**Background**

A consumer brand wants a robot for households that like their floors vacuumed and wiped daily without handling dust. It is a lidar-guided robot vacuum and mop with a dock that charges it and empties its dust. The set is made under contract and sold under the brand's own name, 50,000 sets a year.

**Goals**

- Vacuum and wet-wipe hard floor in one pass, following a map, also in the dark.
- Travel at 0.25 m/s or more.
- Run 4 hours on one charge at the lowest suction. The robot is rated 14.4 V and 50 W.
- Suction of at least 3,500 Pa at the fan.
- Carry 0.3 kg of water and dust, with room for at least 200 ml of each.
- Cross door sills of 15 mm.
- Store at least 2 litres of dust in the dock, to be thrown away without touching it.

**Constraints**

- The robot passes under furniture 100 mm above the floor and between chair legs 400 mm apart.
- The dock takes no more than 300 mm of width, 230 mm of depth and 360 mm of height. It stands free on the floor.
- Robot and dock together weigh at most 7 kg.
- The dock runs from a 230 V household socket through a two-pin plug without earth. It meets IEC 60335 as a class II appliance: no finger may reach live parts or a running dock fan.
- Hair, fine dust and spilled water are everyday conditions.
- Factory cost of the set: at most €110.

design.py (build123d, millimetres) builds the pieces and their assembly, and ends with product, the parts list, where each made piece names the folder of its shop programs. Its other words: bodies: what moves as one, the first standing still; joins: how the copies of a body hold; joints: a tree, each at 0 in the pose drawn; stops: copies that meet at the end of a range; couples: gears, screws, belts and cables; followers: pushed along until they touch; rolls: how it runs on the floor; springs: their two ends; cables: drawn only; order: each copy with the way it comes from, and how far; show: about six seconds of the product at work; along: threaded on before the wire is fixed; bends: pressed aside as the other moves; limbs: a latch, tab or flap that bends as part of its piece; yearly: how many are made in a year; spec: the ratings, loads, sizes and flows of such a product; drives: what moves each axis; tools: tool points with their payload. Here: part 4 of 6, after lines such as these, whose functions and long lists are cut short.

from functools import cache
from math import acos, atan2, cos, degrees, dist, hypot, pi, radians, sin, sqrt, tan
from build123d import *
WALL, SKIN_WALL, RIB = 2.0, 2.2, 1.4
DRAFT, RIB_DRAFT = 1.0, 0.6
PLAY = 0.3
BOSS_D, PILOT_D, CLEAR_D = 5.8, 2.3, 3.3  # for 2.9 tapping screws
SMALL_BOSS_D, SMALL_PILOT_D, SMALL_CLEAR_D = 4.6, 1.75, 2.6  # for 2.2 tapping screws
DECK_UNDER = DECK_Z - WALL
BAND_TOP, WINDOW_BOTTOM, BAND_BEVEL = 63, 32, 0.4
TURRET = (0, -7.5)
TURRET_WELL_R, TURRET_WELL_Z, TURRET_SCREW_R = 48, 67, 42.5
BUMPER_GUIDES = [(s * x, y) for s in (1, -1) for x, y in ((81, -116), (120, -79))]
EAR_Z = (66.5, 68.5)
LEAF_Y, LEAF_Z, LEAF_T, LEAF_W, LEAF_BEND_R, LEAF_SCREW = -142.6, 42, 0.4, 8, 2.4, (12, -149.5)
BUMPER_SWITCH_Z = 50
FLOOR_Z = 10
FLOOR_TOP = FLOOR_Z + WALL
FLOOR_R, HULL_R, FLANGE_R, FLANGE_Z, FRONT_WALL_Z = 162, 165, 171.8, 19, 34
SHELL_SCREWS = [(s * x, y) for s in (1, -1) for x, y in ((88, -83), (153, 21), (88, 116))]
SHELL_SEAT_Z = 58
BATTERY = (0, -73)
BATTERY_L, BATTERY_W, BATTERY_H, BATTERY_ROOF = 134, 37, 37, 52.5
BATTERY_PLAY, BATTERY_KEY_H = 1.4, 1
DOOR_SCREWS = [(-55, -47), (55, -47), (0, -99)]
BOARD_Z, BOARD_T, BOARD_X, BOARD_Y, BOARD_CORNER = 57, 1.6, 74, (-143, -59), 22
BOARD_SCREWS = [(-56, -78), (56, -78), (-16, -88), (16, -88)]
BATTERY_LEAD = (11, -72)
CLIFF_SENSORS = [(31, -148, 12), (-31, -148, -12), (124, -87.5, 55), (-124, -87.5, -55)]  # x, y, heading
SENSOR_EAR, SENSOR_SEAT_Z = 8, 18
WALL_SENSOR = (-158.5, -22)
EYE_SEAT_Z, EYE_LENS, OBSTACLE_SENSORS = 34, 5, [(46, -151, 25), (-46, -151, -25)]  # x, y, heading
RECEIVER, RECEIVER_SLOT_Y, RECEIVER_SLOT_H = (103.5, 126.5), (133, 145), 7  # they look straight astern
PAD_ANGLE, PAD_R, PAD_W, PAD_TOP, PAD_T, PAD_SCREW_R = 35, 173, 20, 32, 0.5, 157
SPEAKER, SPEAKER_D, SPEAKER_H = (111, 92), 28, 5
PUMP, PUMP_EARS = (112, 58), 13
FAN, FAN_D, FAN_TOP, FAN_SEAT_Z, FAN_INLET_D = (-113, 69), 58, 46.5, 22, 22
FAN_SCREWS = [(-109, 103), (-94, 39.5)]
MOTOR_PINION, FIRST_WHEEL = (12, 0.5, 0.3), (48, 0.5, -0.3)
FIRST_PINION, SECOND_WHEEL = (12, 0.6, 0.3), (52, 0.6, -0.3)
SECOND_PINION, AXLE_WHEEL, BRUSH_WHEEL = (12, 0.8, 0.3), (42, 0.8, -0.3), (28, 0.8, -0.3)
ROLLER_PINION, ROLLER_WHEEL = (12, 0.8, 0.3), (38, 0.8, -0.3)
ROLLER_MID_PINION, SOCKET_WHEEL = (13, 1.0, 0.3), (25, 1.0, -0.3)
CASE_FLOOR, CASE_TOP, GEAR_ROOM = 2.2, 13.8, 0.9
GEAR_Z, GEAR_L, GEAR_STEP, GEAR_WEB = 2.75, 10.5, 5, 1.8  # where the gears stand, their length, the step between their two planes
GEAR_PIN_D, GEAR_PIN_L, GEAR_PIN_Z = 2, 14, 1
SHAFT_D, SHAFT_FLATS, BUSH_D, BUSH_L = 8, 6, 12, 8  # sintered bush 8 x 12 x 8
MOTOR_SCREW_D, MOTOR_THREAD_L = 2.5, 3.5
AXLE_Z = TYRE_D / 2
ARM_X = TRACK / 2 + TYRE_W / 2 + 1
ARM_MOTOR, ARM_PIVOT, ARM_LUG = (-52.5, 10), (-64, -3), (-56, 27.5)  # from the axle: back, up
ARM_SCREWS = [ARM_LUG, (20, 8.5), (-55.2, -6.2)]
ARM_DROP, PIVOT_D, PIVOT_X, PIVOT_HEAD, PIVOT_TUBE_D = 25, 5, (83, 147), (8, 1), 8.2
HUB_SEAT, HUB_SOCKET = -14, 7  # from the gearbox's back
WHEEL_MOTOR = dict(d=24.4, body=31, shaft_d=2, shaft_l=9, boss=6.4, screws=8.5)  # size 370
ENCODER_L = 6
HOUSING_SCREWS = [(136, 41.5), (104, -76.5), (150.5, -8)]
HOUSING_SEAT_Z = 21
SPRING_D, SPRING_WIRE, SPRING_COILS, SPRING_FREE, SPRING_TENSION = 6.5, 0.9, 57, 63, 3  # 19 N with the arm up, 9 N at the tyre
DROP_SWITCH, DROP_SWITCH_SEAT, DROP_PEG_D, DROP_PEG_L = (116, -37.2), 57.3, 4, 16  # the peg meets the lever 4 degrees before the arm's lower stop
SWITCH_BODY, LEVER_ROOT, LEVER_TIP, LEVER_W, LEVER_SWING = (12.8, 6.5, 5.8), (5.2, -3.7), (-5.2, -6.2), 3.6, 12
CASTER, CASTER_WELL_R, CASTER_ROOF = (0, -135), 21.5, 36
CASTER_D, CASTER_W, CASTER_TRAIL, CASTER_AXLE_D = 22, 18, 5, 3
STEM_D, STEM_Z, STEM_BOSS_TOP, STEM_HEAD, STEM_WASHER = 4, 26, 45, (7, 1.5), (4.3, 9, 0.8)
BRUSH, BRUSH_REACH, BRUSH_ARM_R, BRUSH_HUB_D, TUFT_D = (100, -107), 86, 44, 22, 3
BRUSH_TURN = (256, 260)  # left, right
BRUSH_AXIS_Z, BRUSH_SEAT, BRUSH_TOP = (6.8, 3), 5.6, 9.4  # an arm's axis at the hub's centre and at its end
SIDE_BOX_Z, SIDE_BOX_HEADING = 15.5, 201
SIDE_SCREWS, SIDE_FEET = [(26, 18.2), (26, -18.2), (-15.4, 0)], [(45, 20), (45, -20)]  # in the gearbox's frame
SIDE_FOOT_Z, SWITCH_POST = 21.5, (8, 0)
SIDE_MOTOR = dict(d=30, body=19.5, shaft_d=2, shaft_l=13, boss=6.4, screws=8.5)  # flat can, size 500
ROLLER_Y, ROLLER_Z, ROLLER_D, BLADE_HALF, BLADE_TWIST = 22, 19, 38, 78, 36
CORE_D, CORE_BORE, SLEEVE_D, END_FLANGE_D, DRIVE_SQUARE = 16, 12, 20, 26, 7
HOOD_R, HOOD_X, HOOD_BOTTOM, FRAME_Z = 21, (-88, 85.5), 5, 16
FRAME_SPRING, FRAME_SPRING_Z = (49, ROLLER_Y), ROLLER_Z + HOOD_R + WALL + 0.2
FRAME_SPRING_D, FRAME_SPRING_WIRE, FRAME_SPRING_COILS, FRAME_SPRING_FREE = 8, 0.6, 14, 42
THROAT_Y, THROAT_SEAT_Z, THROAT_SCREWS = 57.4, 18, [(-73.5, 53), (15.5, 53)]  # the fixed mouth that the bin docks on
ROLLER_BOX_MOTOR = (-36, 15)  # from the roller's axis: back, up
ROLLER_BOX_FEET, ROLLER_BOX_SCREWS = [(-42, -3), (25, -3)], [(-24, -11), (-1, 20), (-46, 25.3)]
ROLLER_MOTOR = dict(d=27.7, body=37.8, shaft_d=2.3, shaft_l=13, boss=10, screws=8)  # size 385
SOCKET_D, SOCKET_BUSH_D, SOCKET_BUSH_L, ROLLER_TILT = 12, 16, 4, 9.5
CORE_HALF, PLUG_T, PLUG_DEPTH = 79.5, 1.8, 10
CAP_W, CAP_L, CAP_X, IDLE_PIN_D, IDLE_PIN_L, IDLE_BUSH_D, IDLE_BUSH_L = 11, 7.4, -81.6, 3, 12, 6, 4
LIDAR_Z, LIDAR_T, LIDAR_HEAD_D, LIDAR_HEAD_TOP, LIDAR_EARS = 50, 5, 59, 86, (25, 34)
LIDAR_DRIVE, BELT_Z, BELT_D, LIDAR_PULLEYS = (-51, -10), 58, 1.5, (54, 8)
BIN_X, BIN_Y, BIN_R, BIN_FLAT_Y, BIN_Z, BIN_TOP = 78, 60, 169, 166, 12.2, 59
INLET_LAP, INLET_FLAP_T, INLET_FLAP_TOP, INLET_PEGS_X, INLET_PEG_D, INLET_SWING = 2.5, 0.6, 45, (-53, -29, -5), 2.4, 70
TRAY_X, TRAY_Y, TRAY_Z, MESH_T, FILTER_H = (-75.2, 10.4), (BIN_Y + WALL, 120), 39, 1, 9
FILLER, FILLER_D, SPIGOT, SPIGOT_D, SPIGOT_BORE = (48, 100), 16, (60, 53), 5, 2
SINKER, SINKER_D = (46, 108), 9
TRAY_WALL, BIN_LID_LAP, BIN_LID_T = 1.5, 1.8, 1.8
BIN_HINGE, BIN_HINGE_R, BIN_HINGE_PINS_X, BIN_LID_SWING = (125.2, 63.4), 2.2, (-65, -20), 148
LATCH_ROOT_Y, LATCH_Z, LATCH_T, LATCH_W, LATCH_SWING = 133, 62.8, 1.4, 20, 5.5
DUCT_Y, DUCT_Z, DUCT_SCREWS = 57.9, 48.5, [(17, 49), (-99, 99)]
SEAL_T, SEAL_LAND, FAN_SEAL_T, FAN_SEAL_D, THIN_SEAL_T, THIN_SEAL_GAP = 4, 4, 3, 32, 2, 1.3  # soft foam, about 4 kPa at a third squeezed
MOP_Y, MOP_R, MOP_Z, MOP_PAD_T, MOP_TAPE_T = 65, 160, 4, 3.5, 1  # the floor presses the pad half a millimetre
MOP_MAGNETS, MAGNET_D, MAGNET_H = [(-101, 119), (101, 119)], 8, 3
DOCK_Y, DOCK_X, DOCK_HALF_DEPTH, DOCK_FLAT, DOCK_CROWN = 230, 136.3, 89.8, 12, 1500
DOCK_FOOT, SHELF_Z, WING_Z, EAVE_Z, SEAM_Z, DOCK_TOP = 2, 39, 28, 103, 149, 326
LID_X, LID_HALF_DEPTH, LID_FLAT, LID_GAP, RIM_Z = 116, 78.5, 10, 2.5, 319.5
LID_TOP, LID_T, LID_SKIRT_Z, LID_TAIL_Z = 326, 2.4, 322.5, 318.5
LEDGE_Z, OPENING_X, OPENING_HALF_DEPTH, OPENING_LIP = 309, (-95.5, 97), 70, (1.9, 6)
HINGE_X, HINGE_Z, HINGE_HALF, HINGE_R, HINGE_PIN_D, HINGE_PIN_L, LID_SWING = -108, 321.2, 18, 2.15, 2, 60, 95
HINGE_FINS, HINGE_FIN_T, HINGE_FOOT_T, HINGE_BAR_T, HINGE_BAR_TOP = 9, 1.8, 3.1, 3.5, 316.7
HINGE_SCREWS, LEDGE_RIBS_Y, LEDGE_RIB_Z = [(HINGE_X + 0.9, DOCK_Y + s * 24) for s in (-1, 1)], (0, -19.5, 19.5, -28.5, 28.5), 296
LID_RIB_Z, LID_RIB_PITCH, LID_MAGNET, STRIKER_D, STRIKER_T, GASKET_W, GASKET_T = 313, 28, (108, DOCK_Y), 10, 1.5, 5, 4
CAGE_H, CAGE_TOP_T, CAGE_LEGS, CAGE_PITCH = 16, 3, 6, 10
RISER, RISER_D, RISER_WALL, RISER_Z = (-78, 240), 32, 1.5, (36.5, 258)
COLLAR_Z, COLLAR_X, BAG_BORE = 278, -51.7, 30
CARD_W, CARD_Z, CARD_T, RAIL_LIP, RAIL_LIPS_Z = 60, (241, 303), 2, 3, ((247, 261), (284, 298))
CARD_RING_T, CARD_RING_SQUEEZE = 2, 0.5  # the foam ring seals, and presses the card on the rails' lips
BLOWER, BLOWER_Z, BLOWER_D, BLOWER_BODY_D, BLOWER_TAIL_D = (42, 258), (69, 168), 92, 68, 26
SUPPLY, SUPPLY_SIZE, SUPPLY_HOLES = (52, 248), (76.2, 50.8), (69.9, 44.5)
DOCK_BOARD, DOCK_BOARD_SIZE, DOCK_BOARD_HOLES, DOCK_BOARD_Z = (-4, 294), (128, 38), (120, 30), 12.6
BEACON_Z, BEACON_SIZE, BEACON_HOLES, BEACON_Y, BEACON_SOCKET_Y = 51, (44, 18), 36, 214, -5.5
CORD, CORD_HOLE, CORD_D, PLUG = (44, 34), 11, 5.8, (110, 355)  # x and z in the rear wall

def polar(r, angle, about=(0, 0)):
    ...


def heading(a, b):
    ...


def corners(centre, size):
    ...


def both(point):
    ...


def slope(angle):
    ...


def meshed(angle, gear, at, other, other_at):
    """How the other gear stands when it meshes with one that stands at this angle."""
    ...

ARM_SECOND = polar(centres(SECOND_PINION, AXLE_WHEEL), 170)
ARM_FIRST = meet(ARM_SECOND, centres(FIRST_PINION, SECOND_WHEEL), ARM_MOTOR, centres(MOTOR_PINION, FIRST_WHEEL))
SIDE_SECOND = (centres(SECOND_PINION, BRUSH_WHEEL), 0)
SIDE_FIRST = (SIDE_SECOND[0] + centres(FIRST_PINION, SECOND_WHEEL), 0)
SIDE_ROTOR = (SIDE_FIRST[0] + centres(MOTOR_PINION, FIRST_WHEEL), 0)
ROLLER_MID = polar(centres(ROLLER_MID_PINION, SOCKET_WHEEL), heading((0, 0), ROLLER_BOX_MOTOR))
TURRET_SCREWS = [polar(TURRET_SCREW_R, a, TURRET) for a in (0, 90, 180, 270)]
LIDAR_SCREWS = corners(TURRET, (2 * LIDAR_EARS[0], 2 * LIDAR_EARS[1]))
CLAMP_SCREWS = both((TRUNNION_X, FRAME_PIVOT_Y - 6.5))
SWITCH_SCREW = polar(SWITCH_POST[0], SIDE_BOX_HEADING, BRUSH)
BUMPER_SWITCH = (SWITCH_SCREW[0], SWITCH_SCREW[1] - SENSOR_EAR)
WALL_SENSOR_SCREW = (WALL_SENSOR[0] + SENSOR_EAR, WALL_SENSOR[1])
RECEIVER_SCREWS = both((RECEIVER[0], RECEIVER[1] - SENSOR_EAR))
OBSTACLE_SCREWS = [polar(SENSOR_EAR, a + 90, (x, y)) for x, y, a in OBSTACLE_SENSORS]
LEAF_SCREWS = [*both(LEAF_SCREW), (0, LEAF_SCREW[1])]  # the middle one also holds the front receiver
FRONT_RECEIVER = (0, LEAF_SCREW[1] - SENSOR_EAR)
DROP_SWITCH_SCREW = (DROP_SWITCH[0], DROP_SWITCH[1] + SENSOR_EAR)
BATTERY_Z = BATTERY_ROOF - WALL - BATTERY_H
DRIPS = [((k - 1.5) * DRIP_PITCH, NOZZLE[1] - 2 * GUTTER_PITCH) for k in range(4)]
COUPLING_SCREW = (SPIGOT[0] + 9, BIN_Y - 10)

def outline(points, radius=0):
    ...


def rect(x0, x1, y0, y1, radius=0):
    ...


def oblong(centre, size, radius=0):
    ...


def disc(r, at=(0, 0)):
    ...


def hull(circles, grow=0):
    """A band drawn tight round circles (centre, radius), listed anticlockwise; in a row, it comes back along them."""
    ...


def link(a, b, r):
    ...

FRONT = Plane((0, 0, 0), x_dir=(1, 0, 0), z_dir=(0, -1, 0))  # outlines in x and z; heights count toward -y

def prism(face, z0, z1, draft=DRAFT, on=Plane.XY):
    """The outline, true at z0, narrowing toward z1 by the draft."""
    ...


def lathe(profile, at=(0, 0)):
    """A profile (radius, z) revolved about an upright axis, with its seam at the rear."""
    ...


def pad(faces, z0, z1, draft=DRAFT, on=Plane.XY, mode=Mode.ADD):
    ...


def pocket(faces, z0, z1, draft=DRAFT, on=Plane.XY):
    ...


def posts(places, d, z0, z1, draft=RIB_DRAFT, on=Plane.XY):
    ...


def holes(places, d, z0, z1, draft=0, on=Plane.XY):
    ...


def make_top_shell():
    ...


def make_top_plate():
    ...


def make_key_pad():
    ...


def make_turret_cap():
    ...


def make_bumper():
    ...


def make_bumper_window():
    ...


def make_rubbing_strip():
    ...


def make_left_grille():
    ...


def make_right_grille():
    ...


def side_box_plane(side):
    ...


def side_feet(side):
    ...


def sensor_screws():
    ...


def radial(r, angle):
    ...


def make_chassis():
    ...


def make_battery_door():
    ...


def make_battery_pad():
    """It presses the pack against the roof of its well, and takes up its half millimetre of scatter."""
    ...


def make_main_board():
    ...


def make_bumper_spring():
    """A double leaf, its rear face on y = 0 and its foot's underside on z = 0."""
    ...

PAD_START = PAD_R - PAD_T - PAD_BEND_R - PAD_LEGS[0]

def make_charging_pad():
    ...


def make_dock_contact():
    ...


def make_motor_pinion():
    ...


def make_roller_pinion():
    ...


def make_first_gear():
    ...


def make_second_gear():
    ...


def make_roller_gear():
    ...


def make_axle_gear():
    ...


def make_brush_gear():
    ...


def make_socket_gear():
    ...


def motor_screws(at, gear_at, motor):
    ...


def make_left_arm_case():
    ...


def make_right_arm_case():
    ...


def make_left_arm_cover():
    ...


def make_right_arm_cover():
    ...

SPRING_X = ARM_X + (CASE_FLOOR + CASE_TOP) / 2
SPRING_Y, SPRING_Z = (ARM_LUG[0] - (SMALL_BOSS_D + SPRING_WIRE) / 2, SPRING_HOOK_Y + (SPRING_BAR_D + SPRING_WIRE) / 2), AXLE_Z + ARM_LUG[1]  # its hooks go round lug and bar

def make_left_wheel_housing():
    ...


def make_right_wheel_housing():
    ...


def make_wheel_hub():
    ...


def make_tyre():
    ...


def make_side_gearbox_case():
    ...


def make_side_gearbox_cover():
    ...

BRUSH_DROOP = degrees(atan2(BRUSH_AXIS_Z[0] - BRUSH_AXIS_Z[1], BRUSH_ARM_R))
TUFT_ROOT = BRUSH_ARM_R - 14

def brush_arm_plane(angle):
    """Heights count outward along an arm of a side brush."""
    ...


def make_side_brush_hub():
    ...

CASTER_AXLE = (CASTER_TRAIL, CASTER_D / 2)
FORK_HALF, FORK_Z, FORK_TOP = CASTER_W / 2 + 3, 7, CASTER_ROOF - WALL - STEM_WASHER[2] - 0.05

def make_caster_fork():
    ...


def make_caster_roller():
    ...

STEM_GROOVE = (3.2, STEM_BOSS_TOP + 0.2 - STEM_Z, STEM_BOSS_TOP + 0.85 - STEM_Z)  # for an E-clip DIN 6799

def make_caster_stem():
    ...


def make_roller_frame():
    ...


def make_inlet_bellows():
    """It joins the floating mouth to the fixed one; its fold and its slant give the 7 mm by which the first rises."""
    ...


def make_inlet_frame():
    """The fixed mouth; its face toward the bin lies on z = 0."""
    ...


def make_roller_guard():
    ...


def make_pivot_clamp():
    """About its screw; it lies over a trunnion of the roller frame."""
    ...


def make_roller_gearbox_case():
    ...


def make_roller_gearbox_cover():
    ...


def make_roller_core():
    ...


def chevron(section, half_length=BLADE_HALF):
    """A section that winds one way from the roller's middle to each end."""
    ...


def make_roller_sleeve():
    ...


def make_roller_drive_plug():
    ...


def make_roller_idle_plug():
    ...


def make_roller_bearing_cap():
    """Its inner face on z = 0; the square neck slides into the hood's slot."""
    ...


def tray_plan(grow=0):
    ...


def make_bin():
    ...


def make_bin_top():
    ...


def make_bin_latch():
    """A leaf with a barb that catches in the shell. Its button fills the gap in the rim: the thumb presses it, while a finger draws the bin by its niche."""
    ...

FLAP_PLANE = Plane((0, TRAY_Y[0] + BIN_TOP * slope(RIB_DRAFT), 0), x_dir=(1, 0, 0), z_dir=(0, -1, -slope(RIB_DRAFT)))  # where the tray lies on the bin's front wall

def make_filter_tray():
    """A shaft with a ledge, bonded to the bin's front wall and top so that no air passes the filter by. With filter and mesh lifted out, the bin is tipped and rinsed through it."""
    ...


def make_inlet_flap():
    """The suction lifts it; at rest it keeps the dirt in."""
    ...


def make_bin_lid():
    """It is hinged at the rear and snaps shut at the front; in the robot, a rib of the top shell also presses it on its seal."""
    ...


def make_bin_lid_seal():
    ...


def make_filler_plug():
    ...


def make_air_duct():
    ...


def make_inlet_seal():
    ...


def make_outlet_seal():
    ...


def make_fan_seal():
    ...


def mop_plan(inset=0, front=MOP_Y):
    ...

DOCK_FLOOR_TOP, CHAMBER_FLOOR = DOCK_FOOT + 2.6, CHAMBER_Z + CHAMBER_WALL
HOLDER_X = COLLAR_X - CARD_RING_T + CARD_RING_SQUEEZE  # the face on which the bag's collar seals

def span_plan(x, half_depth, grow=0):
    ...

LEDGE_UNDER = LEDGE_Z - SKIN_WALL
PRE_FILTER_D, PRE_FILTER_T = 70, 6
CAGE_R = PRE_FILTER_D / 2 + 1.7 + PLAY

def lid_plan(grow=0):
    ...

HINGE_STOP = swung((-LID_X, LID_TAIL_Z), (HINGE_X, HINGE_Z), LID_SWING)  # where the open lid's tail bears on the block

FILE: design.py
def make_lid_hinge_block():
    inner, outer, foot = HINGE_HALF + PLAY, HINGE_PIN_L / 2, LEDGE_Z + HINGE_FOOT_T
    face = HINGE_STOP[0] - (HINGE_STOP[1] - LEDGE_Z) * slope(RIB_DRAFT)
    toe = face + HINGE_BAR_T
    gusset = outline([(HINGE_X, LEDGE_Z), (toe - 0.2, LEDGE_Z), (toe - 0.4, HINGE_BAR_TOP - 0.4), (HINGE_X + 1.3, HINGE_Z + 1.4), (HINGE_X, HINGE_Z + 1.4)])
    with BuildPart() as block:
        pad(rect(-LID_X, toe - 1, DOCK_Y - outer, DOCK_Y + outer) & lid_plan(LID_GAP - 0.8), LEDGE_Z, foot, RIB_DRAFT)
        pad(rect(face, toe, DOCK_Y - outer, DOCK_Y + outer), LEDGE_Z, HINGE_BAR_TOP, RIB_DRAFT)
        for s in (1, -1):
            y = sorted((DOCK_Y + s * inner, DOCK_Y + s * outer))
            eye = prism(hull([((HINGE_X, HINGE_Z), HINGE_R), ((HINGE_X, LEDGE_Z), HINGE_R + 0.12)]), -y[0], -y[1], 0, FRONT)
            add(eye & prism(rect(-LID_X, toe, *y), LEDGE_Z, LID_TOP, RIB_DRAFT))
            add([prism(gusset, -y[0], -y[1], 0, FRONT) & prism(rect(-LID_X, toe, *web), LEDGE_Z, LID_TOP, RIB_DRAFT) for web in ((y[0], y[0] + 2.4), (y[1] - 2.4, y[1]))])
        pad([oblong((HINGE_X + 2.5, y), (3, outer - inner - 2)) for _, y in HINGE_SCREWS], LEDGE_Z, LID_TAIL_Z, 0)
        holes(HINGE_SCREWS, PILOT_D, LEDGE_Z, LEDGE_Z + 8.2)
        holes([(HINGE_X, HINGE_Z)], HINGE_PIN_D - 0.04, -DOCK_Y - outer, -DOCK_Y + outer, on=FRONT)
    return block.part


def make_lid_gasket():
    with BuildPart() as gasket:
        pad(span_plan(OPENING_X, OPENING_HALF_DEPTH, GASKET_W), 0, GASKET_T, 0)
        pocket(span_plan(OPENING_X, OPENING_HALF_DEPTH), 0, GASKET_T, 0)
    return gasket.part


def small_board(size, screws, hole_d):
    with BuildPart() as board:
        pad(oblong((0, 0), size), 0, BOARD_T, 0)
        holes(screws, hole_d, 0, BOARD_T)
    return board.part


def make_dock_board():
    return small_board(DOCK_BOARD_SIZE, corners((0, 0), DOCK_BOARD_HOLES), 3.2)


def make_beacon_board():
    return small_board(BEACON_SIZE, both((BEACON_HOLES / 2, 0)), SMALL_CLEAR_D + 0.1)


# Bought parts, to their catalogue sizes

def pan_screw(d, length, head_d, head_h, point):
    with BuildPart() as screw:
        add(lathe([(0, -length), (d / 2 - point[0], -length), (d / 2, point[1] - length), (d / 2, 0), (head_d / 2, 0), (head_d / 2, 0.5 * head_h), (0.3 * head_d, head_h), (0, head_h)]))
        pocket([oblong((0, 0), size) for size in ((d, d / 4), (d / 4, d))], head_h, 0.45 * head_h, 0)
    return screw.part


def make_screw():
    return pan_screw(2.9, 9.5, 5.5, 2.4, (1.15, 2.3))


def make_small_screw():
    return pan_screw(2.2, 6.5, 4.2, 1.8, (0.9, 1.8))


def make_guide_screw():
    return pan_screw(2.2, 4.5, 8, 1.6, (0.5, 0.8))


def make_motor_screw():
    return pan_screw(MOTOR_SCREW_D, 5, 5, 2.1, (0.3, 0.3))


def make_dowel(d, length):
    with BuildPart() as dowel:
        posts([(0, 0)], d, 0, length, 0)
        chamfer(dowel.edges().filter_by(GeomType.CIRCLE), d / 10)
    return dowel.part


def make_pivot_pin():
    (head_d, head_h), r, length = PIVOT_HEAD, PIVOT_D / 2, PIVOT_X[1] - PIVOT_X[0]
    with BuildPart() as headed:
        add(lathe([(0, -head_h), (head_d / 2, -head_h), (head_d / 2, 0), (r, 0), (r, length - 1), (r - 0.6, length), (0, length)]))
    return headed.part


def make_ring(bore, d, length):
    with BuildPart() as ring:
        posts([(0, 0)], d, 0, length, 0)
        if bore:
            holes([(0, 0)], bore, 0, length)
    return ring.part


def make_e_clip():
    with BuildPart() as clip:
        add(make_ring(STEM_GROOVE[0], 7, 0.6))
        pocket(outline([(0, 1.3), (0, -1.3), (4, -1.6), (4, 1.6)]), 0, 0.6, 0)
    return clip.part


def make_motor_can(motor, encoder=0):
    """Its face on z = 0, the shaft toward +z, the screws along x."""
    back = -motor["body"]
    with BuildPart() as can:
        posts([(0, 0)], motor["d"], 0, back, 0)
        fillet(can.edges().group_by(Axis.Z)[-1], 0.8)
        posts([(0, 0)], motor["boss"], 0, 1.5, 0)
        posts([(0, 0)], motor["boss"], back, back - 1.5, 0)
        if encoder:
            posts([(0, 0)], motor["d"] - 1, back - 1, back - 2.2, 0)  # Hall board
            posts([(0, 0)], 13, back - 2.2, back - encoder, 0)  # over the magnet disc
            pad(oblong((0, 9), (12, 4)), back - 2.2, back - encoder, 0)  # plug
        else:
            pad([oblong((x, 0), (0.5, 2.6)) for x in (-motor["screws"], motor["screws"])], back, back - 3, 0)  # terminals
        holes([(0, 0)], motor["shaft_d"] + 0.04, 1.5, back + 1)
        holes([(0, 0)], motor["d"] - 9, -4.5, back + 4)
        holes(both((motor["screws"], 0)), MOTOR_SCREW_D, 0, -MOTOR_THREAD_L)
    return can.part


def make_motor_rotor(motor):
    with BuildPart() as rotor:
        posts([(0, 0)], motor["shaft_d"], 1.2 - motor["body"], motor["shaft_l"], 0)
        posts([(0, 0)], motor["d"] - 10, -4.7, 4.2 - motor["body"], 0)
    return rotor.part


def motor_threads(motor):
    return [{"male": False, "d": MOTOR_SCREW_D, "pitch": 0.45, "from": [x, 0, 0], "to": [x, 0, -MOTOR_THREAD_L]} for x in (-motor["screws"], motor["screws"])]


def make_arm_spring():
    """The room that its coils take when it is hooked in."""
    return make_ring(SPRING_D - 2 * SPRING_WIRE, SPRING_D, SPRING_Y[1] - SPRING_Y[0])


def make_frame_spring():
    """The room that its coils take when it is fitted."""
    return make_ring(FRAME_SPRING_D - 2 * FRAME_SPRING_WIRE, FRAME_SPRING_D, DECK_UNDER - FRAME_SPRING_Z)


def make_battery_socket():
    """It lies on the roof of the battery's well, under the board; three sprung poles reach down to the pack."""
    with BuildPart() as socket:
        pad(oblong((0, 0), (16, 18), 1), BATTERY_ROOF, BOARD_Z - 0.1, 0)
        pad(oblong((0, 0), (11.8, 13.8), 2), BATTERY_ROOF, BATTERY_ROOF - 0.7, 0)
        pad([oblong((x, 0), (2, 6)) for x in (-3.5, 0, 3.5)], BATTERY_ROOF - 0.7, BATTERY_Z + BATTERY_H + BATTERY_KEY_H, 0)
    return socket.part


def make_sinker():
    with BuildPart() as sinker:
        add(make_ring(0, SINKER_D, 5))
        fillet(sinker.edges().filter_by(GeomType.CIRCLE), 1)
    return sinker.part


def make_tuft():
    """Straight when free; the floor bends its outer part up by 2 mm."""
    knee = (BRUSH_AXIS_Z[0] - TUFT_D / 2) / sin(radians(BRUSH_DROOP)) - 0.2
    sections = ((0, TUFT_ROOT), (0, knee), ((BRUSH_REACH - knee) * slope(BRUSH_DROOP), BRUSH_REACH))
    with BuildPart() as tuft:
        add(Solid.make_loft([Wire.make_circle(TUFT_D / 2, Plane((0, lift, along))) for lift, along in sections], ruled=True))
    return tuft.part


def make_bristle_row():
    section = (rect(5, ROLLER_D / 2 - 0.2, -1.5, 1.5) - disc(SLEEVE_D / 2)).faces()[0]
    with BuildPart() as row:
        add(chevron(section))
    return row.part


def impeller(r, z0, z1, blades, eye_r):
    posts([(0, 0)], 2 * r, z0, z0 + 1, 0)
    pad([Rot(0, 0, 360 * k / blades) * outline([(eye_r, -0.5), (0.85 * r, 0.45 * r - 0.5), (0.85 * r, 0.45 * r + 0.5), (eye_r, 0.5)]) for k in range(blades)], z0 + 1, z1, 0)


def make_fan_housing():
    low, nozzle = 28, Rot(0, 0, 200)
    with BuildPart() as fan:
        posts([(0, 0)], FAN_D, low, FAN_TOP, 0)
        pad(nozzle * rect(0, 43, -10, 10), low, FAN_TOP - 2, 0)
        posts([(0, 0)], 36, 16, low, 0)
        ears = [(x - FAN[0], y - FAN[1]) for x, y in FAN_SCREWS]
        pad([link((0, 0), p, 4) for p in ears], FAN_SEAT_Z, FAN_SEAT_Z + WALL, 0)
        holes(ears, CLEAR_D, FAN_SEAT_Z, FAN_SEAT_Z + WALL)
        holes([(0, 0)], FAN_D - 3, low + 1.5, FAN_TOP - 1.5)
        pocket(nozzle * rect(0, 47, -8.5, 8.5), low + 1.5, FAN_TOP - 3.5, 0)
        holes([(0, 0)], FAN_INLET_D, FAN_TOP - 2, FAN_TOP)
        holes([(0, 0)], 3.04, 17, low + 2)
        holes([(0, 0)], 19, 19, low - 1)
    return fan.part


def make_fan_impeller():
    with BuildPart() as rotor:
        impeller(23, 30.5, FAN_TOP - 2.5, 9, 9)
        posts([(0, 0)], 3, 17.2, 31, 0)
        posts([(0, 0)], 18, 19.2, 26.8, 0)
    return rotor.part


def make_dock_motor():
    length = BLOWER_Z[1] - BLOWER_Z[0]
    with BuildPart() as motor:
        add(lathe([(0, 0), (BLOWER_TAIL_D / 2, 0), (BLOWER_TAIL_D / 2, 10), (BLOWER_BODY_D / 2, 18), (BLOWER_BODY_D / 2, 62), (BLOWER_D / 2, 66), (BLOWER_D / 2, length), (0, length)]))
        add(lathe([(0, 2), (4.02, 2), (4.02, 18), (19.5, 18), (19.5, 62), (4.02, 62), (4.02, 74), (BLOWER_D / 2 - 1, 74), (BLOWER_D / 2 - 1, length - 1), (17, length - 1),
                   (17, length), (0, length)]), mode=Mode.SUBTRACT)
        holes([polar(27, 90 * k) for k in range(4)], 10, 10, 75)  # the air leaves past the windings
    return motor.part


def make_dock_motor_rotor():
    with BuildPart() as rotor:
        impeller(40, 82, BLOWER_Z[1] - BLOWER_Z[0] - 3, 9, 15)
        posts([(0, 0)], 8, 2.2, 83, 0)
        posts([(0, 0)], 38, 18.3, 61.7, 0)
    return rotor.part


LIDAR_TOP = LIDAR_Z + LIDAR_T
LIDAR_MOTOR = dict(d=24.4, body=12.5, shaft_d=2, shaft_l=9, boss=6.4, screws=8.5)  # size 300


def make_lidar_base():
    ears = corners((0, 0), (2 * LIDAR_EARS[0], 2 * LIDAR_EARS[1]))
    screws = [polar(LIDAR_MOTOR["screws"], s * 90, LIDAR_DRIVE) for s in (1, -1)]
    with BuildPart() as base:
        pad(hull([((0, 0), 33), (LIDAR_DRIVE, 14)]), LIDAR_Z, LIDAR_TOP - 0.5, 0)
        pad([link((0, 0), p, 4) for p in ears], LIDAR_TOP - WALL, LIDAR_TOP, 0)
        holes(ears, CLEAR_D, LIDAR_Z, LIDAR_TOP)
        posts([(0, 0)], 25, LIDAR_Z, LIDAR_TOP + 4, 0)  # the head's ball race, round the power coil
        posts([(0, 0)], 28, LIDAR_TOP + 4, LIDAR_TOP + 6, 0)
        holes([LIDAR_DRIVE], 12, LIDAR_Z + 2, LIDAR_TOP)
        holes([LIDAR_DRIVE], LIDAR_MOTOR["boss"] + 0.1, LIDAR_Z, LIDAR_TOP)
        holes(screws, MOTOR_SCREW_D + 0.3, LIDAR_Z, LIDAR_TOP)
        holes(screws, 5.4, LIDAR_Z + 2.2, LIDAR_TOP)
        pad(oblong((20, -12), (12, 6)), LIDAR_Z, LIDAR_Z - 4, 0)  # socket
    return base.part


def pulley_groove(d):
    add(Solid.make_torus(d / 2 + BELT_D / 2, BELT_D / 2, Plane((0, 0, BELT_Z))), mode=Mode.SUBTRACT)


def make_lidar_head():
    r, d = LIDAR_HEAD_D / 2, LIDAR_PULLEYS[0]
    with BuildPart() as head:
        add(lathe([(12.55, LIDAR_TOP + 0.2), (d / 2 + 0.6, LIDAR_TOP + 0.2), (d / 2 + 0.6, BELT_Z + 3), (r, BELT_Z + 5), (r, LIDAR_HEAD_TOP - 1), (r - 1, LIDAR_HEAD_TOP), (0, LIDAR_HEAD_TOP),
                   (0, LIDAR_TOP + 6.2), (14.3, LIDAR_TOP + 6.2), (14.3, LIDAR_TOP + 3.8), (12.55, LIDAR_TOP + 3.8)]))
        pulley_groove(d)
        holes([(-9, 78.5), (9, 78.5)], 7, r, r - 10, on=FRONT)  # laser and lens
    return head.part


def make_lidar_pulley():
    with BuildPart() as pulley:
        posts([(0, 0)], LIDAR_PULLEYS[1] + 1.2, BELT_Z - 2.5, BELT_Z + 2, 0)
        pulley_groove(LIDAR_PULLEYS[1])
        holes([(0, 0)], LIDAR_MOTOR["shaft_d"] - 0.08, BELT_Z - 2.5, BELT_Z + 2)
    return pulley.part


def make_lidar_belt():
    path = hull([((0, 0), LIDAR_PULLEYS[0] / 2), (LIDAR_DRIVE, LIDAR_PULLEYS[1] / 2)], BELT_D / 2).outer_wire()
    with BuildPart() as belt:
        sweep(Face(Wire.make_circle(BELT_D / 2 - 0.01, Plane(path @ 0, z_dir=path % 0))), path)
    return belt.part


def make_battery():
    with BuildPart() as pack:
        pad(oblong((0, BATTERY_H / 2), (BATTERY_W, BATTERY_H), 9), -BATTERY_L / 2, BATTERY_L / 2, 0, Plane.YZ)
        pad(oblong((BATTERY_LEAD[0] - BATTERY[0], BATTERY_LEAD[1] - BATTERY[1]), (10, 11), 1), BATTERY_H, BATTERY_H + BATTERY_KEY_H, 0)  # its contact block keys it in the well's window
        pad(oblong((BATTERY_L / 2 + 0.2, 0), (0.4, 12)), 0, BATTERY_H / 2, 0)  # pull tab
    return pack.part


def sensor(body, z0, z1, ear=(0, SENSOR_EAR), ear_t=1.6):
    """A sensor's case with one ear, whose seat is z = 0."""
    pad(oblong((0, 0), body, 0.8), z0, z1, 0)
    pad(link((0, 0), ear, 2.8), 0, ear_t, 0)
    holes([ear], SMALL_CLEAR_D, 0, ear_t)


def make_cliff_sensor():
    low = FLOOR_Z + 0.5 - SENSOR_SEAT_Z
    with BuildPart() as cliff:
        sensor((14, 7), low, 5)
        holes(both((3.5, 0)), 4, low, low + 1.5)
    return cliff.part


def make_eye():
    """An infrared sensor that looks toward -y."""
    with BuildPart() as eye:
        sensor((9, 6), 0, 2 * EYE_LENS)
        posts([(0, EYE_LENS)], 4, 3, 4, 0, FRONT)
    return eye.part


def make_bumper_switch():
    with BuildPart() as switch:
        sensor((14, 6), 0, 9)
        pocket(oblong((0, 0), (7, 7)), 2, 9, 0)
    return switch.part


def make_lever_switch():
    """It hangs from its ear, with its lever toward -y."""
    low, middle = -SWITCH_BODY[2], -SWITCH_BODY[2] / 2
    with BuildPart() as switch:
        pad(oblong((0, 0), SWITCH_BODY[:2]), low, 0, 0)
        pad(link((0, 0), (0, SENSOR_EAR), 2.8), -1.6, 0, 0)
        holes([(0, SENSOR_EAR)], SMALL_CLEAR_D, -1.6, 0)
        posts([LEVER_ROOT], 0.6, low, 0, 0)
        for z in ((low, middle - LEVER_W / 2 - 0.1), (middle + LEVER_W / 2 + 0.1, 0)):
            pad(rect(LEVER_ROOT[0] - 0.8, LEVER_ROOT[0] + 0.8, LEVER_ROOT[1] - 0.5, 0), *z, 0)
    return switch.part


def make_switch_lever():
    """As it stands free."""
    z = [-SWITCH_BODY[2] / 2 + s * LEVER_W / 2 for s in (-1, 1)]
    with BuildPart() as lever:
        pad(hull([(LEVER_ROOT, 0.42), (LEVER_TIP, 0.2)]), *z, 0)
        holes([LEVER_ROOT], 0.64, *z)
    return lever.part


def make_pump():
    with BuildPart() as pump:
        pad(oblong((0, 0), (20, 16), 3), 0, 16, 0)
        pad(link((0, -PUMP_EARS), (0, PUMP_EARS), 3), 0, 1.6, 0)
        holes([(0, -PUMP_EARS), (0, PUMP_EARS)], SMALL_CLEAR_D, 0, 1.6)
        posts([(0, 8)], 15, 10, 32, 0, Plane.YZ)  # motor
        posts(both((4, 0)), 3, 16, 22, 0)  # hose barbs
    return pump.part


def make_water_coupling():
    ear, seat = (COUPLING_SCREW[0] - SPIGOT[0], COUPLING_SCREW[1] - BIN_Y), SHELL_SEAT_Z - SPIGOT[1]
    with BuildPart() as coupling:
        pad(rect(-4.5, 4.5, -14, -0.6, 1), -4.5, seat, 0)
        pad(link((0, ear[1]), ear, 2.8), seat - 1.6, seat, 0)
        holes([ear], SMALL_CLEAR_D, seat - 1.6, seat)
        posts([(0, 0)], 3, 14, 19, 0, FRONT)
        holes([(0, 0)], SPIGOT_D + 0.05, 0, 6.5, on=FRONT)
        holes([(0, 0)], 1.6, 0, 19, on=FRONT)
    return coupling.part


def make_speaker():
    with BuildPart() as speaker:
        add(lathe([(0, 1.5), (SPEAKER_D / 2 - 2, 0.6), (SPEAKER_D / 2 - 2, 0), (SPEAKER_D / 2, 0), (SPEAKER_D / 2, 2.4), (8, 3), (8, SPEAKER_H), (0, SPEAKER_H)]))
    return speaker.part


def make_filter():
    x0, x1 = TRAY_X[0] + 5, TRAY_X[1] - 5
    with BuildPart() as element:
        pad(tray_plan(-TRAY_WALL - 0.25), 0, FILTER_H, 0)
        pitch = (x1 - x0) / 18
        pocket([outline([(x0 + k * pitch + 0.3, FILTER_H), (x0 + (k + 0.5) * pitch, 1), (x0 + (k + 1) * pitch - 0.3, FILTER_H)]) for k in range(18)],
               -TRAY_Y[0] - 4, -TRAY_Y[1] + 4, 0, FRONT)  # pleats
        pad(oblong((sum(TRAY_X) / 2, TRAY_Y[1] - 3.6), (16, 0.6)), FILTER_H, FILTER_H + 7, 0)  # to lift it by
    return element.part


def make_filter_mesh():
    with BuildPart() as mesh:
        pad(tray_plan(-TRAY_WALL - 0.25), 0, MESH_T, 0)
    return mesh.part


def make_mop_tape():
    with BuildPart() as tape:
        pad(mop_plan(1), 0, MOP_TAPE_T, 0)
        holes(DRIPS, 8, 0, MOP_TAPE_T)
    return tape.part


BAG_Z = (CHAMBER_FLOOR + PRE_FILTER_T, LEDGE_UNDER - 2)


def make_dust_bag():
    plan, inlet = span_plan((-95, 90), 67) & rect(COLLAR_X + 6, 200, 0, 400), (RISER[1], COLLAR_Z)

    def dent(grow):
        """Where it lies over the filter's cage."""
        return prism(link(BLOWER, (BLOWER[0], 400), CAGE_R + WALL + 0.5 + grow), CHAMBER_FLOOR, CHAMBER_FLOOR + CAGE_H + grow, 0)

    with BuildPart() as bag:
        add(prism(plan, *BAG_Z, 0) - dent(0))
        add(prism(Face(plan.faces()[0].outer_wire().offset_2d(-1)), BAG_Z[0] + 1, BAG_Z[1] - 1, 0) - dent(1), mode=Mode.SUBTRACT)
        pad(oblong((RISER[1], sum(CARD_Z) / 2), (CARD_W, CARD_Z[1] - CARD_Z[0]), 4), COLLAR_X, COLLAR_X + CARD_T, 0, Plane.YZ)  # card collar
        posts([inlet], BAG_BORE + 12, COLLAR_X - CARD_RING_T, COLLAR_X + 6, 0, Plane.YZ)  # foam ring, and the neck behind the card
        holes([inlet], BAG_BORE + 2, COLLAR_X - CARD_RING_T, COLLAR_X + 7, on=Plane.YZ)
    return bag.part


def make_supply():
    with BuildPart() as supply:
        pad(oblong((0, 0), SUPPLY_SIZE), 0, BOARD_T, 0)
        holes(corners((0, 0), SUPPLY_HOLES), 3.2, 0, BOARD_T)
        pad([oblong((2, 0), (24, 24), 2)], BOARD_T, 25, 0)  # transformer
        posts([(-20, 10), (23, 11), (23, -1)], 11, BOARD_T, 20, 0)
        pad([oblong((x, -4), (7, 12)) for x in (-33, 33)], BOARD_T, 11, 0)  # plugs
    return supply.part


def make_lamp():
    with BuildPart() as lamp:
        add(lathe([(0, 0), (1.9, 0), (1.9, 1), (1.5, 1), (1.5, 3.7), (1, 4.8), (0, 5.2)]))
        pad([oblong((x, 0), (0.5, 0.5)) for x in (-1.25, 1.25)], 0, -4, 0)
    return lamp.part


def make_lid_switch():
    with BuildPart() as switch:
        pad(oblong((0, 0), (4, 20)), 0, 6, 0)
    return switch.part


def make_cord_grip():
    r = CORD_HOLE / 2 - 0.05
    with BuildPart() as grip:
        add(lathe([(CORD_D / 2, -6), (r - 0.4, -6), (r + 0.6, -2.7), (r, -2.7), (r, 0), (7, 0), (7, 2), (4.5, 4), (CORD_D / 2, 4)]))
    return grip.part


PLUG_D, PLUG_NOSE, PLUG_BODY, PLUG_SLEEVE, PLUG_PINS = 38.5, (36.8, 17.5), 38, 24, (4.8, 19, 19)  # CEE 7/17: a pin's diameter, its length, and how far apart they are


def make_mains_plug():
    """Its face lies on z = 0, its pins point to -z."""
    (nose_d, nose_l), (pin_d, pin_l, apart) = PLUG_NOSE, PLUG_PINS
    with BuildPart() as plug:
        pad(disc(nose_d / 2) - [oblong(p, (5, 5.4)) for p in both((nose_d / 2, 0))] - [oblong((0, y), (7.5, 20)) for y in (-17, 17)], 0, nose_l, 0)  # with grooves for the socket's ribs and earth
        add(lathe([(0, nose_l), (PLUG_D / 2, nose_l), (PLUG_D / 2, nose_l + 4), (9, PLUG_BODY), (6, PLUG_BODY), (4, PLUG_BODY + PLUG_SLEEVE), (0, PLUG_BODY + PLUG_SLEEVE)]))
        posts(both((apart / 2, 0)), pin_d, 0, -pin_l, 0)
    return plug.part


def make_foot():
    with BuildPart() as foot:
        posts([(0, 0)], 11, 0, -DOCK_FOOT, 12)
    return foot.part


# Where the pieces stand

SIDES = (1, -1)  # left, right
DOWN = Rot(180, 0, 0)
CASE_LID = CASE_TOP + CASE_FLOOR


def at(point, z=0, turn=0):
    return Pos(point[0], point[1], z) * Rot(0, 0, turn)


def on_arm(side, point=(0, 0), z=0, turn=0):
    """A place in a wheel gearbox; the right one is the left one's mirror image."""
    plane = Plane((side * ARM_X, 0, AXLE_Z), x_dir=(0, side, 0), z_dir=(side, 0, 0))
    return plane.location * at((side * point[0], point[1]), z, turn if side > 0 else 180 - turn)


def on_side_box(side, point=(0, 0), z=0, turn=0):
    return side_box_plane(side).location * at(point, z, turn)


def on_roller(point=(0, 0), z=0, turn=0):
    return Plane((HOOD_X[1], ROLLER_Y, ROLLER_Z), x_dir=(0, 1, 0), z_dir=(1, 0, 0)).location * at(point, z, turn)


def facing_front(x, y, z):
    return Pos(x, y, z) * FRONT.location


def on_bag_holder(point, z=0):
    return Plane((HOLDER_X, *point), x_dir=(0, 1, 0), z_dir=(-1, 0, 0)).location * Pos(0, 0, z)


def train(turn, stages):
    """How each gear of a train stands, from its output back to the motor; stages are (wheel, its place, pinion, its place)."""
    turns = [turn]
    for wheel, here, small, there in stages:
        turns.append(meshed(turns[-1], wheel, here, small, there))
    return turns


def three_stages(last, second, first, motor):
    return [(last, (0, 0), SECOND_PINION, second), (SECOND_WHEEL, second, FIRST_PINION, first), (FIRST_WHEEL, first, MOTOR_PINION, motor)]


ARM_STAGES = three_stages(AXLE_WHEEL, ARM_SECOND, ARM_FIRST, ARM_MOTOR)
SIDE_STAGES = three_stages(BRUSH_WHEEL, SIDE_SECOND, SIDE_FIRST, SIDE_ROTOR)
ROLLER_STAGES = [(SOCKET_WHEEL, (0, 0), ROLLER_MID_PINION, ROLLER_MID), (ROLLER_WHEEL, ROLLER_MID, ROLLER_PINION, ROLLER_BOX_MOTOR)]
ARM_TURNS, ROLLER_TURNS = train(0, ARM_STAGES), train(0, ROLLER_STAGES)
SIDE_TURNS = {1: train(BRUSH_TURN[0] - SIDE_BOX_HEADING, SIDE_STAGES), -1: train(BRUSH_TURN[1] - 180 + SIDE_BOX_HEADING, SIDE_STAGES)}
LIDAR_MOTOR_AT = (TURRET[0] + LIDAR_DRIVE[0], TURRET[1] + LIDAR_DRIVE[1])
CORD_Y = DOCK_Y + DOCK_HALF_DEPTH - CORD[0] ** 2 / (2 * DOCK_CROWN)

if __name__ == "__main__":
    screw, small_screw, motor_screw, guide_screw = make_screw(), make_small_screw(), make_motor_screw(), make_guide_screw()
    gear_pin, bush = make_dowel(GEAR_PIN_D, GEAR_PIN_L), make_ring(SHAFT_D + 0.1, BUSH_D, BUSH_L)
    motor_pinion, first_gear, second_gear = make_motor_pinion(), make_first_gear(), make_second_gear()
    axle_gear, brush_gear, wheel_hub, tyre = make_axle_gear(), make_brush_gear(), make_wheel_hub(), make_tyre()
    wheel_motor, wheel_rotor = make_motor_can(WHEEL_MOTOR, ENCODER_L), make_motor_rotor(WHEEL_MOTOR)
    side_motor, side_rotor = make_motor_can(SIDE_MOTOR), make_motor_rotor(SIDE_MOTOR)
    side_case, side_cover, brush_hub, tuft = make_side_gearbox_case(), make_side_gearbox_cover(), make_side_brush_hub(), make_tuft()
    arm_spring, pivot_pin, bumper_switch = make_arm_spring(), make_pivot_pin(), make_bumper_switch()
    lever_switch, switch_lever = make_lever_switch(), make_switch_lever()
    cliff_sensor, eye, magnet, foot = make_cliff_sensor(), make_eye(), make_ring(0, MAGNET_D, MAGNET_H), make_foot()
    charging_pad, dock_contact, pivot_clamp, bristle_row = make_charging_pad(), make_dock_contact(), make_pivot_clamp(), make_bristle_row()
    wheel_motor_turn = heading(ARM_MOTOR, ARM_FIRST) + 90
    assembly = Compound(children=[
        Location() * make_chassis(),  # Chassis-1
        Location() * make_top_shell(),  # Top shell-1
        Location() * make_top_plate(),  # Top plate-1
        Location() * make_key_pad(),  # Key pad-1
        Location() * make_turret_cap(),  # Turret cap-1
        *[at(p, TURRET_WELL_Z + WALL) * small_screw for p in TURRET_SCREWS],  # Turret screw
        *[at(p, SHELL_SEAT_Z - WALL) * DOWN * screw for p in SHELL_SCREWS],  # Shell screw
        Location() * make_left_grille(),  # Left grille-1
        Location() * make_right_grille(),  # Right grille-1
        Location() * make_bumper(),  # Bumper-1
        Location() * make_bumper_window(),  # Bumper window-1
        Location() * make_rubbing_strip(),  # Rubbing strip-1
        *[at(p, EAR_Z[0] - 0.2) * DOWN * guide_screw for p in BUMPER_GUIDES],  # Guide screw
        Pos(0, LEAF_Y, LEAF_Z) * make_bumper_spring(),  # Bumper spring-1
        *[at(p, LEAF_Z + LEAF_T) * small_screw for p in both(LEAF_SCREW)],  # Leaf screw
        *[at(p, BUMPER_SWITCH_Z) * bumper_switch for p in both(BUMPER_SWITCH)],  # Bumper switch
        *[at(p, BUMPER_SWITCH_Z + 1.6) * small_screw for p in both(SWITCH_SCREW)],  # Bumper switch screw
        at(BATTERY, BATTERY_Z) * make_battery(),  # Battery-1
        at(BATTERY, FLOOR_TOP) * make_battery_pad(),  # Battery pad-1
        at(BATTERY_LEAD) * make_battery_socket(),  # Battery socket-1
        Location() * make_battery_door(),  # Battery door-1
        *[at(p, FLOOR_Z) * DOWN * small_screw for p in DOOR_SCREWS],  # Door screw
        Pos(0, 0, BOARD_Z) * make_main_board(),  # Main board-1
        *[at(p, BOARD_Z + BOARD_T) * small_screw for p in BOARD_SCREWS],  # Board screw
        *[at((x, y), SENSOR_SEAT_Z, a) * cliff_sensor for x, y, a in CLIFF_SENSORS],  # Cliff sensor
        *[at(p, SENSOR_SEAT_Z + 1.6) * small_screw for p in sensor_screws()],  # Cliff screw

        at(WALL_SENSOR, WINDOW_BOTTOM, -90) * eye,  # Wall sensor-1
        *[at(p, z, turn) * eye for p, z, turn in [*((q, EYE_SEAT_Z, 180) for q in both(RECEIVER)), (FRONT_RECEIVER, LEAF_Z + LEAF_T, 0)]],  # Docking receiver
        *[at((x, y), EYE_SEAT_Z, a) * eye for x, y, a in OBSTACLE_SENSORS],  # Obstacle sensor
        *[at(p, z + 1.6) * small_screw for p, z in [(WALL_SENSOR_SCREW, WINDOW_BOTTOM), *((q, EYE_SEAT_Z) for q in RECEIVER_SCREWS + OBSTACLE_SCREWS), (LEAF_SCREWS[2], LEAF_Z + LEAF_T)]],  # Sensor screw
        *[at(p, FLANGE_Z, heading((0, 0), p)) * charging_pad for p in radial(PAD_START, PAD_ANGLE)],  # Charging pad
        *[at(p, FLANGE_Z + PAD_T) * small_screw for p in radial(PAD_SCREW_R, PAD_ANGLE)],  # Pad screw
        at(SPEAKER, FLOOR_TOP) * make_speaker(),  # Speaker-1
        at(PUMP, FLANGE_Z) * make_pump(),  # Pump-1
        *[Pos(PUMP[0], PUMP[1] + s * PUMP_EARS, FLANGE_Z + 1.6) * small_screw for s in SIDES],  # Pump screw
        Pos(SPIGOT[0], BIN_Y, SPIGOT[1]) * make_water_coupling(),  # Water coupling-1
        at(COUPLING_SCREW, SHELL_SEAT_Z - 1.6) * DOWN * small_screw,  # Coupling screw-1
        at(FAN) * make_fan_housing(),  # Fan housing-1
        at(FAN) * make_fan_impeller(),  # Fan impeller-1
        *[at(p, FAN_SEAT_Z + WALL) * screw for p in FAN_SCREWS],  # Fan screw
        Location() * make_air_duct(),  # Air duct-1
        *[at(p, DUCT_Z) * DOWN * screw for p in DUCT_SCREWS],  # Air duct screw
        at(FAN, DUCT_Z - FAN_SEAL_T) * make_fan_seal(),  # Fan seal-1
        facing_front(0, DUCT_Y + FAN_SEAL_T - 0.1, 0) * make_outlet_seal(),  # Outlet seal-1
        at(TURRET) * make_lidar_base(),  # Lidar base-1
        at(TURRET, 0, 45) * make_lidar_head(),  # Lidar head-1
        at(LIDAR_MOTOR_AT, LIDAR_Z, 90) * make_motor_can(LIDAR_MOTOR),  # Lidar motor-1
        at(LIDAR_MOTOR_AT, LIDAR_Z) * make_motor_rotor(LIDAR_MOTOR),  # Lidar rotor-1
        *[at(polar(LIDAR_MOTOR["screws"], s * 90, LIDAR_MOTOR_AT), LIDAR_Z + 2.2) * motor_screw for s in SIDES],  # Lidar motor screw
        at(LIDAR_MOTOR_AT) * make_lidar_pulley(),  # Lidar pulley-1
        at(TURRET, BELT_Z) * make_lidar_belt(),  # Lidar belt-1
        *[at(p, LIDAR_TOP - WALL) * DOWN * screw for p in LIDAR_SCREWS],  # Lidar screw
        Location() * make_left_wheel_housing(),  # Left wheel housing-1
        Location() * make_right_wheel_housing(),  # Right wheel housing-1
        *[Pos(s * x, y, HOUSING_SEAT_Z + WALL) * screw for s in SIDES for x, y in HOUSING_SCREWS],  # Housing screw
        *[on_arm(s, ARM_PIVOT, PIVOT_X[0] - ARM_X) * pivot_pin for s in SIDES],  # Pivot pin
        *[facing_front(s * SPRING_X, SPRING_Y[1], SPRING_Z) * Rot(Z=90) * arm_spring for s in SIDES],  # Arm spring
        *[at(p, DROP_SWITCH_SEAT) * lever_switch for p in both(DROP_SWITCH)],  # Drop switch
        *[at(p, DROP_SWITCH_SEAT) * switch_lever for p in both(DROP_SWITCH)],  # Drop switch lever
        *[at(p, DROP_SWITCH_SEAT - 1.6) * DOWN * small_screw for p in both(DROP_SWITCH_SCREW)],  # Drop switch screw
        on_arm(1) * make_left_arm_case(),  # Left arm case-1
        on_arm(1) * make_left_arm_cover(),  # Left arm cover-1
        on_arm(-1, turn=180) * make_right_arm_case(),  # Right arm case-1
        on_arm(-1, turn=180) * make_right_arm_cover(),  # Right arm cover-1
        *[on_arm(s, p, CASE_LID - 1) * small_screw for s in SIDES for p in ARM_SCREWS],  # Arm screw
        *[on_arm(s, z=CASE_FLOOR - BUSH_L) * bush for s in SIDES],  # Axle bush
        *[on_arm(s, p, GEAR_PIN_Z) * gear_pin for s in SIDES for p in (ARM_FIRST, ARM_SECOND)],  # Arm gear pin
        *[on_arm(s, ARM_MOTOR, 0, wheel_motor_turn) * wheel_motor for s in SIDES],  # Wheel motor
        *[on_arm(s, ARM_MOTOR) * wheel_rotor for s in SIDES],  # Wheel rotor
        *[on_arm(s, p, CASE_FLOOR) * motor_screw for s in SIDES for p in motor_screws(ARM_MOTOR, ARM_FIRST, WHEEL_MOTOR)],  # Wheel motor screw
        *[on_arm(s, ARM_MOTOR, GEAR_Z + 0.3, ARM_TURNS[3]) * motor_pinion for s in SIDES],  # Motor pinion
        *[on_arm(s, ARM_FIRST, GEAR_Z, ARM_TURNS[2]) * first_gear for s in SIDES],  # First gear
        *[on_arm(s, ARM_SECOND, GEAR_Z, ARM_TURNS[1]) * second_gear for s in SIDES],  # Second gear
        *[on_arm(s, z=GEAR_Z) * axle_gear for s in SIDES],  # Axle gear
        *[on_arm(s) * wheel_hub for s in SIDES],  # Wheel hub
        *[on_arm(s) * tyre for s in SIDES],  # Tyre
        *[on_arm(s, z=HUB_SEAT - WALL) * DOWN * screw for s in SIDES],  # Wheel screw
        at(CASTER) * make_caster_fork(),  # Caster fork-1
        at(CASTER, STEM_Z) * make_caster_stem(),  # Caster stem-1
        at(CASTER, FORK_TOP) * make_ring(*STEM_WASHER),  # Caster washer-1
        at(CASTER, STEM_Z + STEM_GROOVE[1] + 0.03) * make_e_clip(),  # Caster clip-1
        Pos(-FORK_HALF, CASTER[1] + CASTER_TRAIL, CASTER_AXLE[1]) * Rot(0, 90, 0) * make_dowel(CASTER_AXLE_D, 2 * FORK_HALF),  # Caster axle-1
        Pos(0, CASTER[1] + CASTER_TRAIL, CASTER_AXLE[1]) * Rot(0, 90, 0) * make_caster_roller(),  # Caster roller-1
        *[on_side_box(s) * side_case for s in SIDES],  # Side gearbox case
        *[on_side_box(s) * side_cover for s in SIDES],  # Side gearbox cover
        *[on_side_box(s, p, CASE_LID - 1) * small_screw for s in SIDES for p in SIDE_SCREWS],  # Side cover screw
        *[at(p, SIDE_FOOT_Z + WALL) * screw for s in SIDES for p in side_feet(s)],  # Side gearbox screw
        *[on_side_box(s, z=CASE_FLOOR - BUSH_L) * bush for s in SIDES],  # Brush bush
        *[on_side_box(s, p, GEAR_PIN_Z) * gear_pin for s in SIDES for p in (SIDE_FIRST, SIDE_SECOND)],  # Side gear pin
        *[on_side_box(s, SIDE_ROTOR, CASE_LID, 90) * DOWN * side_motor for s in SIDES],  # Side motor
        *[on_side_box(s, SIDE_ROTOR, CASE_LID) * DOWN * side_rotor for s in SIDES],  # Side rotor
        *[on_side_box(s, p, CASE_TOP) * DOWN * motor_screw for s in SIDES for p in motor_screws(SIDE_ROTOR, SIDE_FIRST, SIDE_MOTOR)],  # Side motor screw
        *[on_side_box(s, SIDE_ROTOR, GEAR_Z + 0.3, SIDE_TURNS[s][3]) * motor_pinion for s in SIDES],  # Motor pinion
        *[on_side_box(s, SIDE_FIRST, GEAR_Z, SIDE_TURNS[s][2]) * first_gear for s in SIDES],  # First gear
        *[on_side_box(s, SIDE_SECOND, GEAR_Z, SIDE_TURNS[s][1]) * second_gear for s in SIDES],  # Second gear
        *[on_side_box(s, (0, 0), GEAR_Z, SIDE_TURNS[s][0]) * brush_gear for s in SIDES],  # Brush gear
        *[at(p, 0, turn) * brush_hub for p, turn in zip(both(BRUSH), BRUSH_TURN)],  # Side brush hub
        *[at(p, 0, turn) * brush_arm_plane(a).location * tuft for p, turn in zip(both(BRUSH), BRUSH_TURN) for a in (0, 120, 240)],  # Bristle tuft
        *[at(p, BRUSH_SEAT - 1.5) * DOWN * small_screw for p in both(BRUSH)],  # Brush screw
        Location() * make_roller_frame(),  # Roller frame-1
        at(FRAME_SPRING, FRAME_SPRING_Z) * make_frame_spring(),  # Frame spring-1
        Location() * make_roller_guard(),  # Roller guard-1
        facing_front(0, THROAT_Y - WALL, 0) * make_inlet_bellows(),  # Inlet bellows-1
        facing_front(0, THROAT_Y, 0) * make_inlet_frame(),  # Inlet frame-1
        *[at(p, THROAT_SEAT_Z + WALL) * small_screw for p in THROAT_SCREWS],  # Inlet frame screw
        facing_front(0, THROAT_Y + SEAL_T - 0.1, 0) * make_inlet_seal(),  # Inlet seal-1
        *[at(p, FRAME_Z + 2.4) * pivot_clamp for p in CLAMP_SCREWS],  # Pivot clamp
        *[at(p, FRAME_Z + 2.4 + WALL) * small_screw for p in CLAMP_SCREWS],  # Clamp screw
        on_roller() * make_roller_gearbox_case(),  # Roller gearbox case-1
        on_roller() * make_roller_gearbox_cover(),  # Roller gearbox cover-1
        *[on_roller(p, CASE_LID - 1) * small_screw for p in ROLLER_BOX_SCREWS],  # Roller cover screw
        *[on_roller(p, CASE_FLOOR) * small_screw for p in ROLLER_BOX_FEET],  # Roller gearbox screw
        on_roller(z=CASE_FLOOR - SOCKET_BUSH_L) * make_ring(SOCKET_D + 0.05, SOCKET_BUSH_D, SOCKET_BUSH_L),  # Socket bush-1
        on_roller(ROLLER_MID, GEAR_PIN_Z) * gear_pin,  # Roller gear pin-1
        on_roller(ROLLER_BOX_MOTOR, 0, heading(ROLLER_BOX_MOTOR, ROLLER_MID) + 90) * make_motor_can(ROLLER_MOTOR),  # Roller motor-1
        on_roller(ROLLER_BOX_MOTOR) * make_motor_rotor(ROLLER_MOTOR),  # Roller rotor-1
        *[on_roller(p, CASE_FLOOR) * motor_screw for p in motor_screws(ROLLER_BOX_MOTOR, ROLLER_MID, ROLLER_MOTOR)],  # Roller motor screw
        on_roller(ROLLER_BOX_MOTOR, GEAR_Z + GEAR_STEP + 0.2, ROLLER_TURNS[2]) * make_roller_pinion(),  # Roller pinion-1
        on_roller(ROLLER_MID, GEAR_Z, ROLLER_TURNS[1]) * make_roller_gear(),  # Roller gear-1
        on_roller(z=GEAR_Z) * make_socket_gear(),  # Socket gear-1
        on_roller(z=-HOOD_X[1]) * make_roller_core(),  # Roller core-1
        on_roller(z=-HOOD_X[1]) * make_roller_sleeve(),  # Roller sleeve-1
        *[on_roller((0, 0), -HOOD_X[1], turn) * bristle_row for turn in (0, 180)],  # Bristle row
        on_roller(z=CORE_HALF - HOOD_X[1]) * make_roller_drive_plug(),  # Roller drive plug-1
        on_roller(z=-CORE_HALF - HOOD_X[1]) * DOWN * make_roller_idle_plug(),  # Roller idle plug-1
        on_roller(z=-CORE_HALF + 4.8 - HOOD_X[1]) * DOWN * make_dowel(IDLE_PIN_D, IDLE_PIN_L),  # Idle pin-1
        on_roller(z=CAP_X - HOOD_X[1]) * DOWN * make_roller_bearing_cap(),  # Roller bearing cap-1
        on_roller(z=CAP_X - HOOD_X[1]) * DOWN * make_ring(IDLE_PIN_D + 0.04, IDLE_BUSH_D, IDLE_BUSH_L),  # Idle bush-1
        Location() * make_bin(),  # Bin-1
        Location() * make_bin_top(),  # Bin top-1
        Location() * make_bin_latch(),  # Bin latch-1
        Pos(0, LATCH_ROOT_Y, LATCH_Z + LATCH_T) * small_screw,  # Latch screw-1
        Location() * make_filter_tray(),  # Filter tray-1
        FLAP_PLANE.location * Pos(0, 0, -INLET_FLAP_T) * make_inlet_flap(),  # Inlet flap-1
        Pos(0, 0, TRAY_Z + TRAY_WALL) * make_filter_mesh(),  # Filter mesh-1
        Pos(0, 0, TRAY_Z + TRAY_WALL + MESH_T) * make_filter(),  # Filter-1
        Location() * make_bin_lid(),  # Bin lid-1
        *[Pos(x - GEAR_PIN_L / 2, *BIN_HINGE) * Rot(0, 90, 0) * gear_pin for x in BIN_HINGE_PINS_X],  # Bin hinge pin
        Pos(0, 0, BIN_TOP + WALL) * make_bin_lid_seal(),  # Bin lid seal-1
        at(SINKER, BIN_Z + WALL) * make_sinker(),  # Sinker-1
        at(FILLER, BIN_TOP + WALL) * make_filler_plug(),  # Filler plug-1
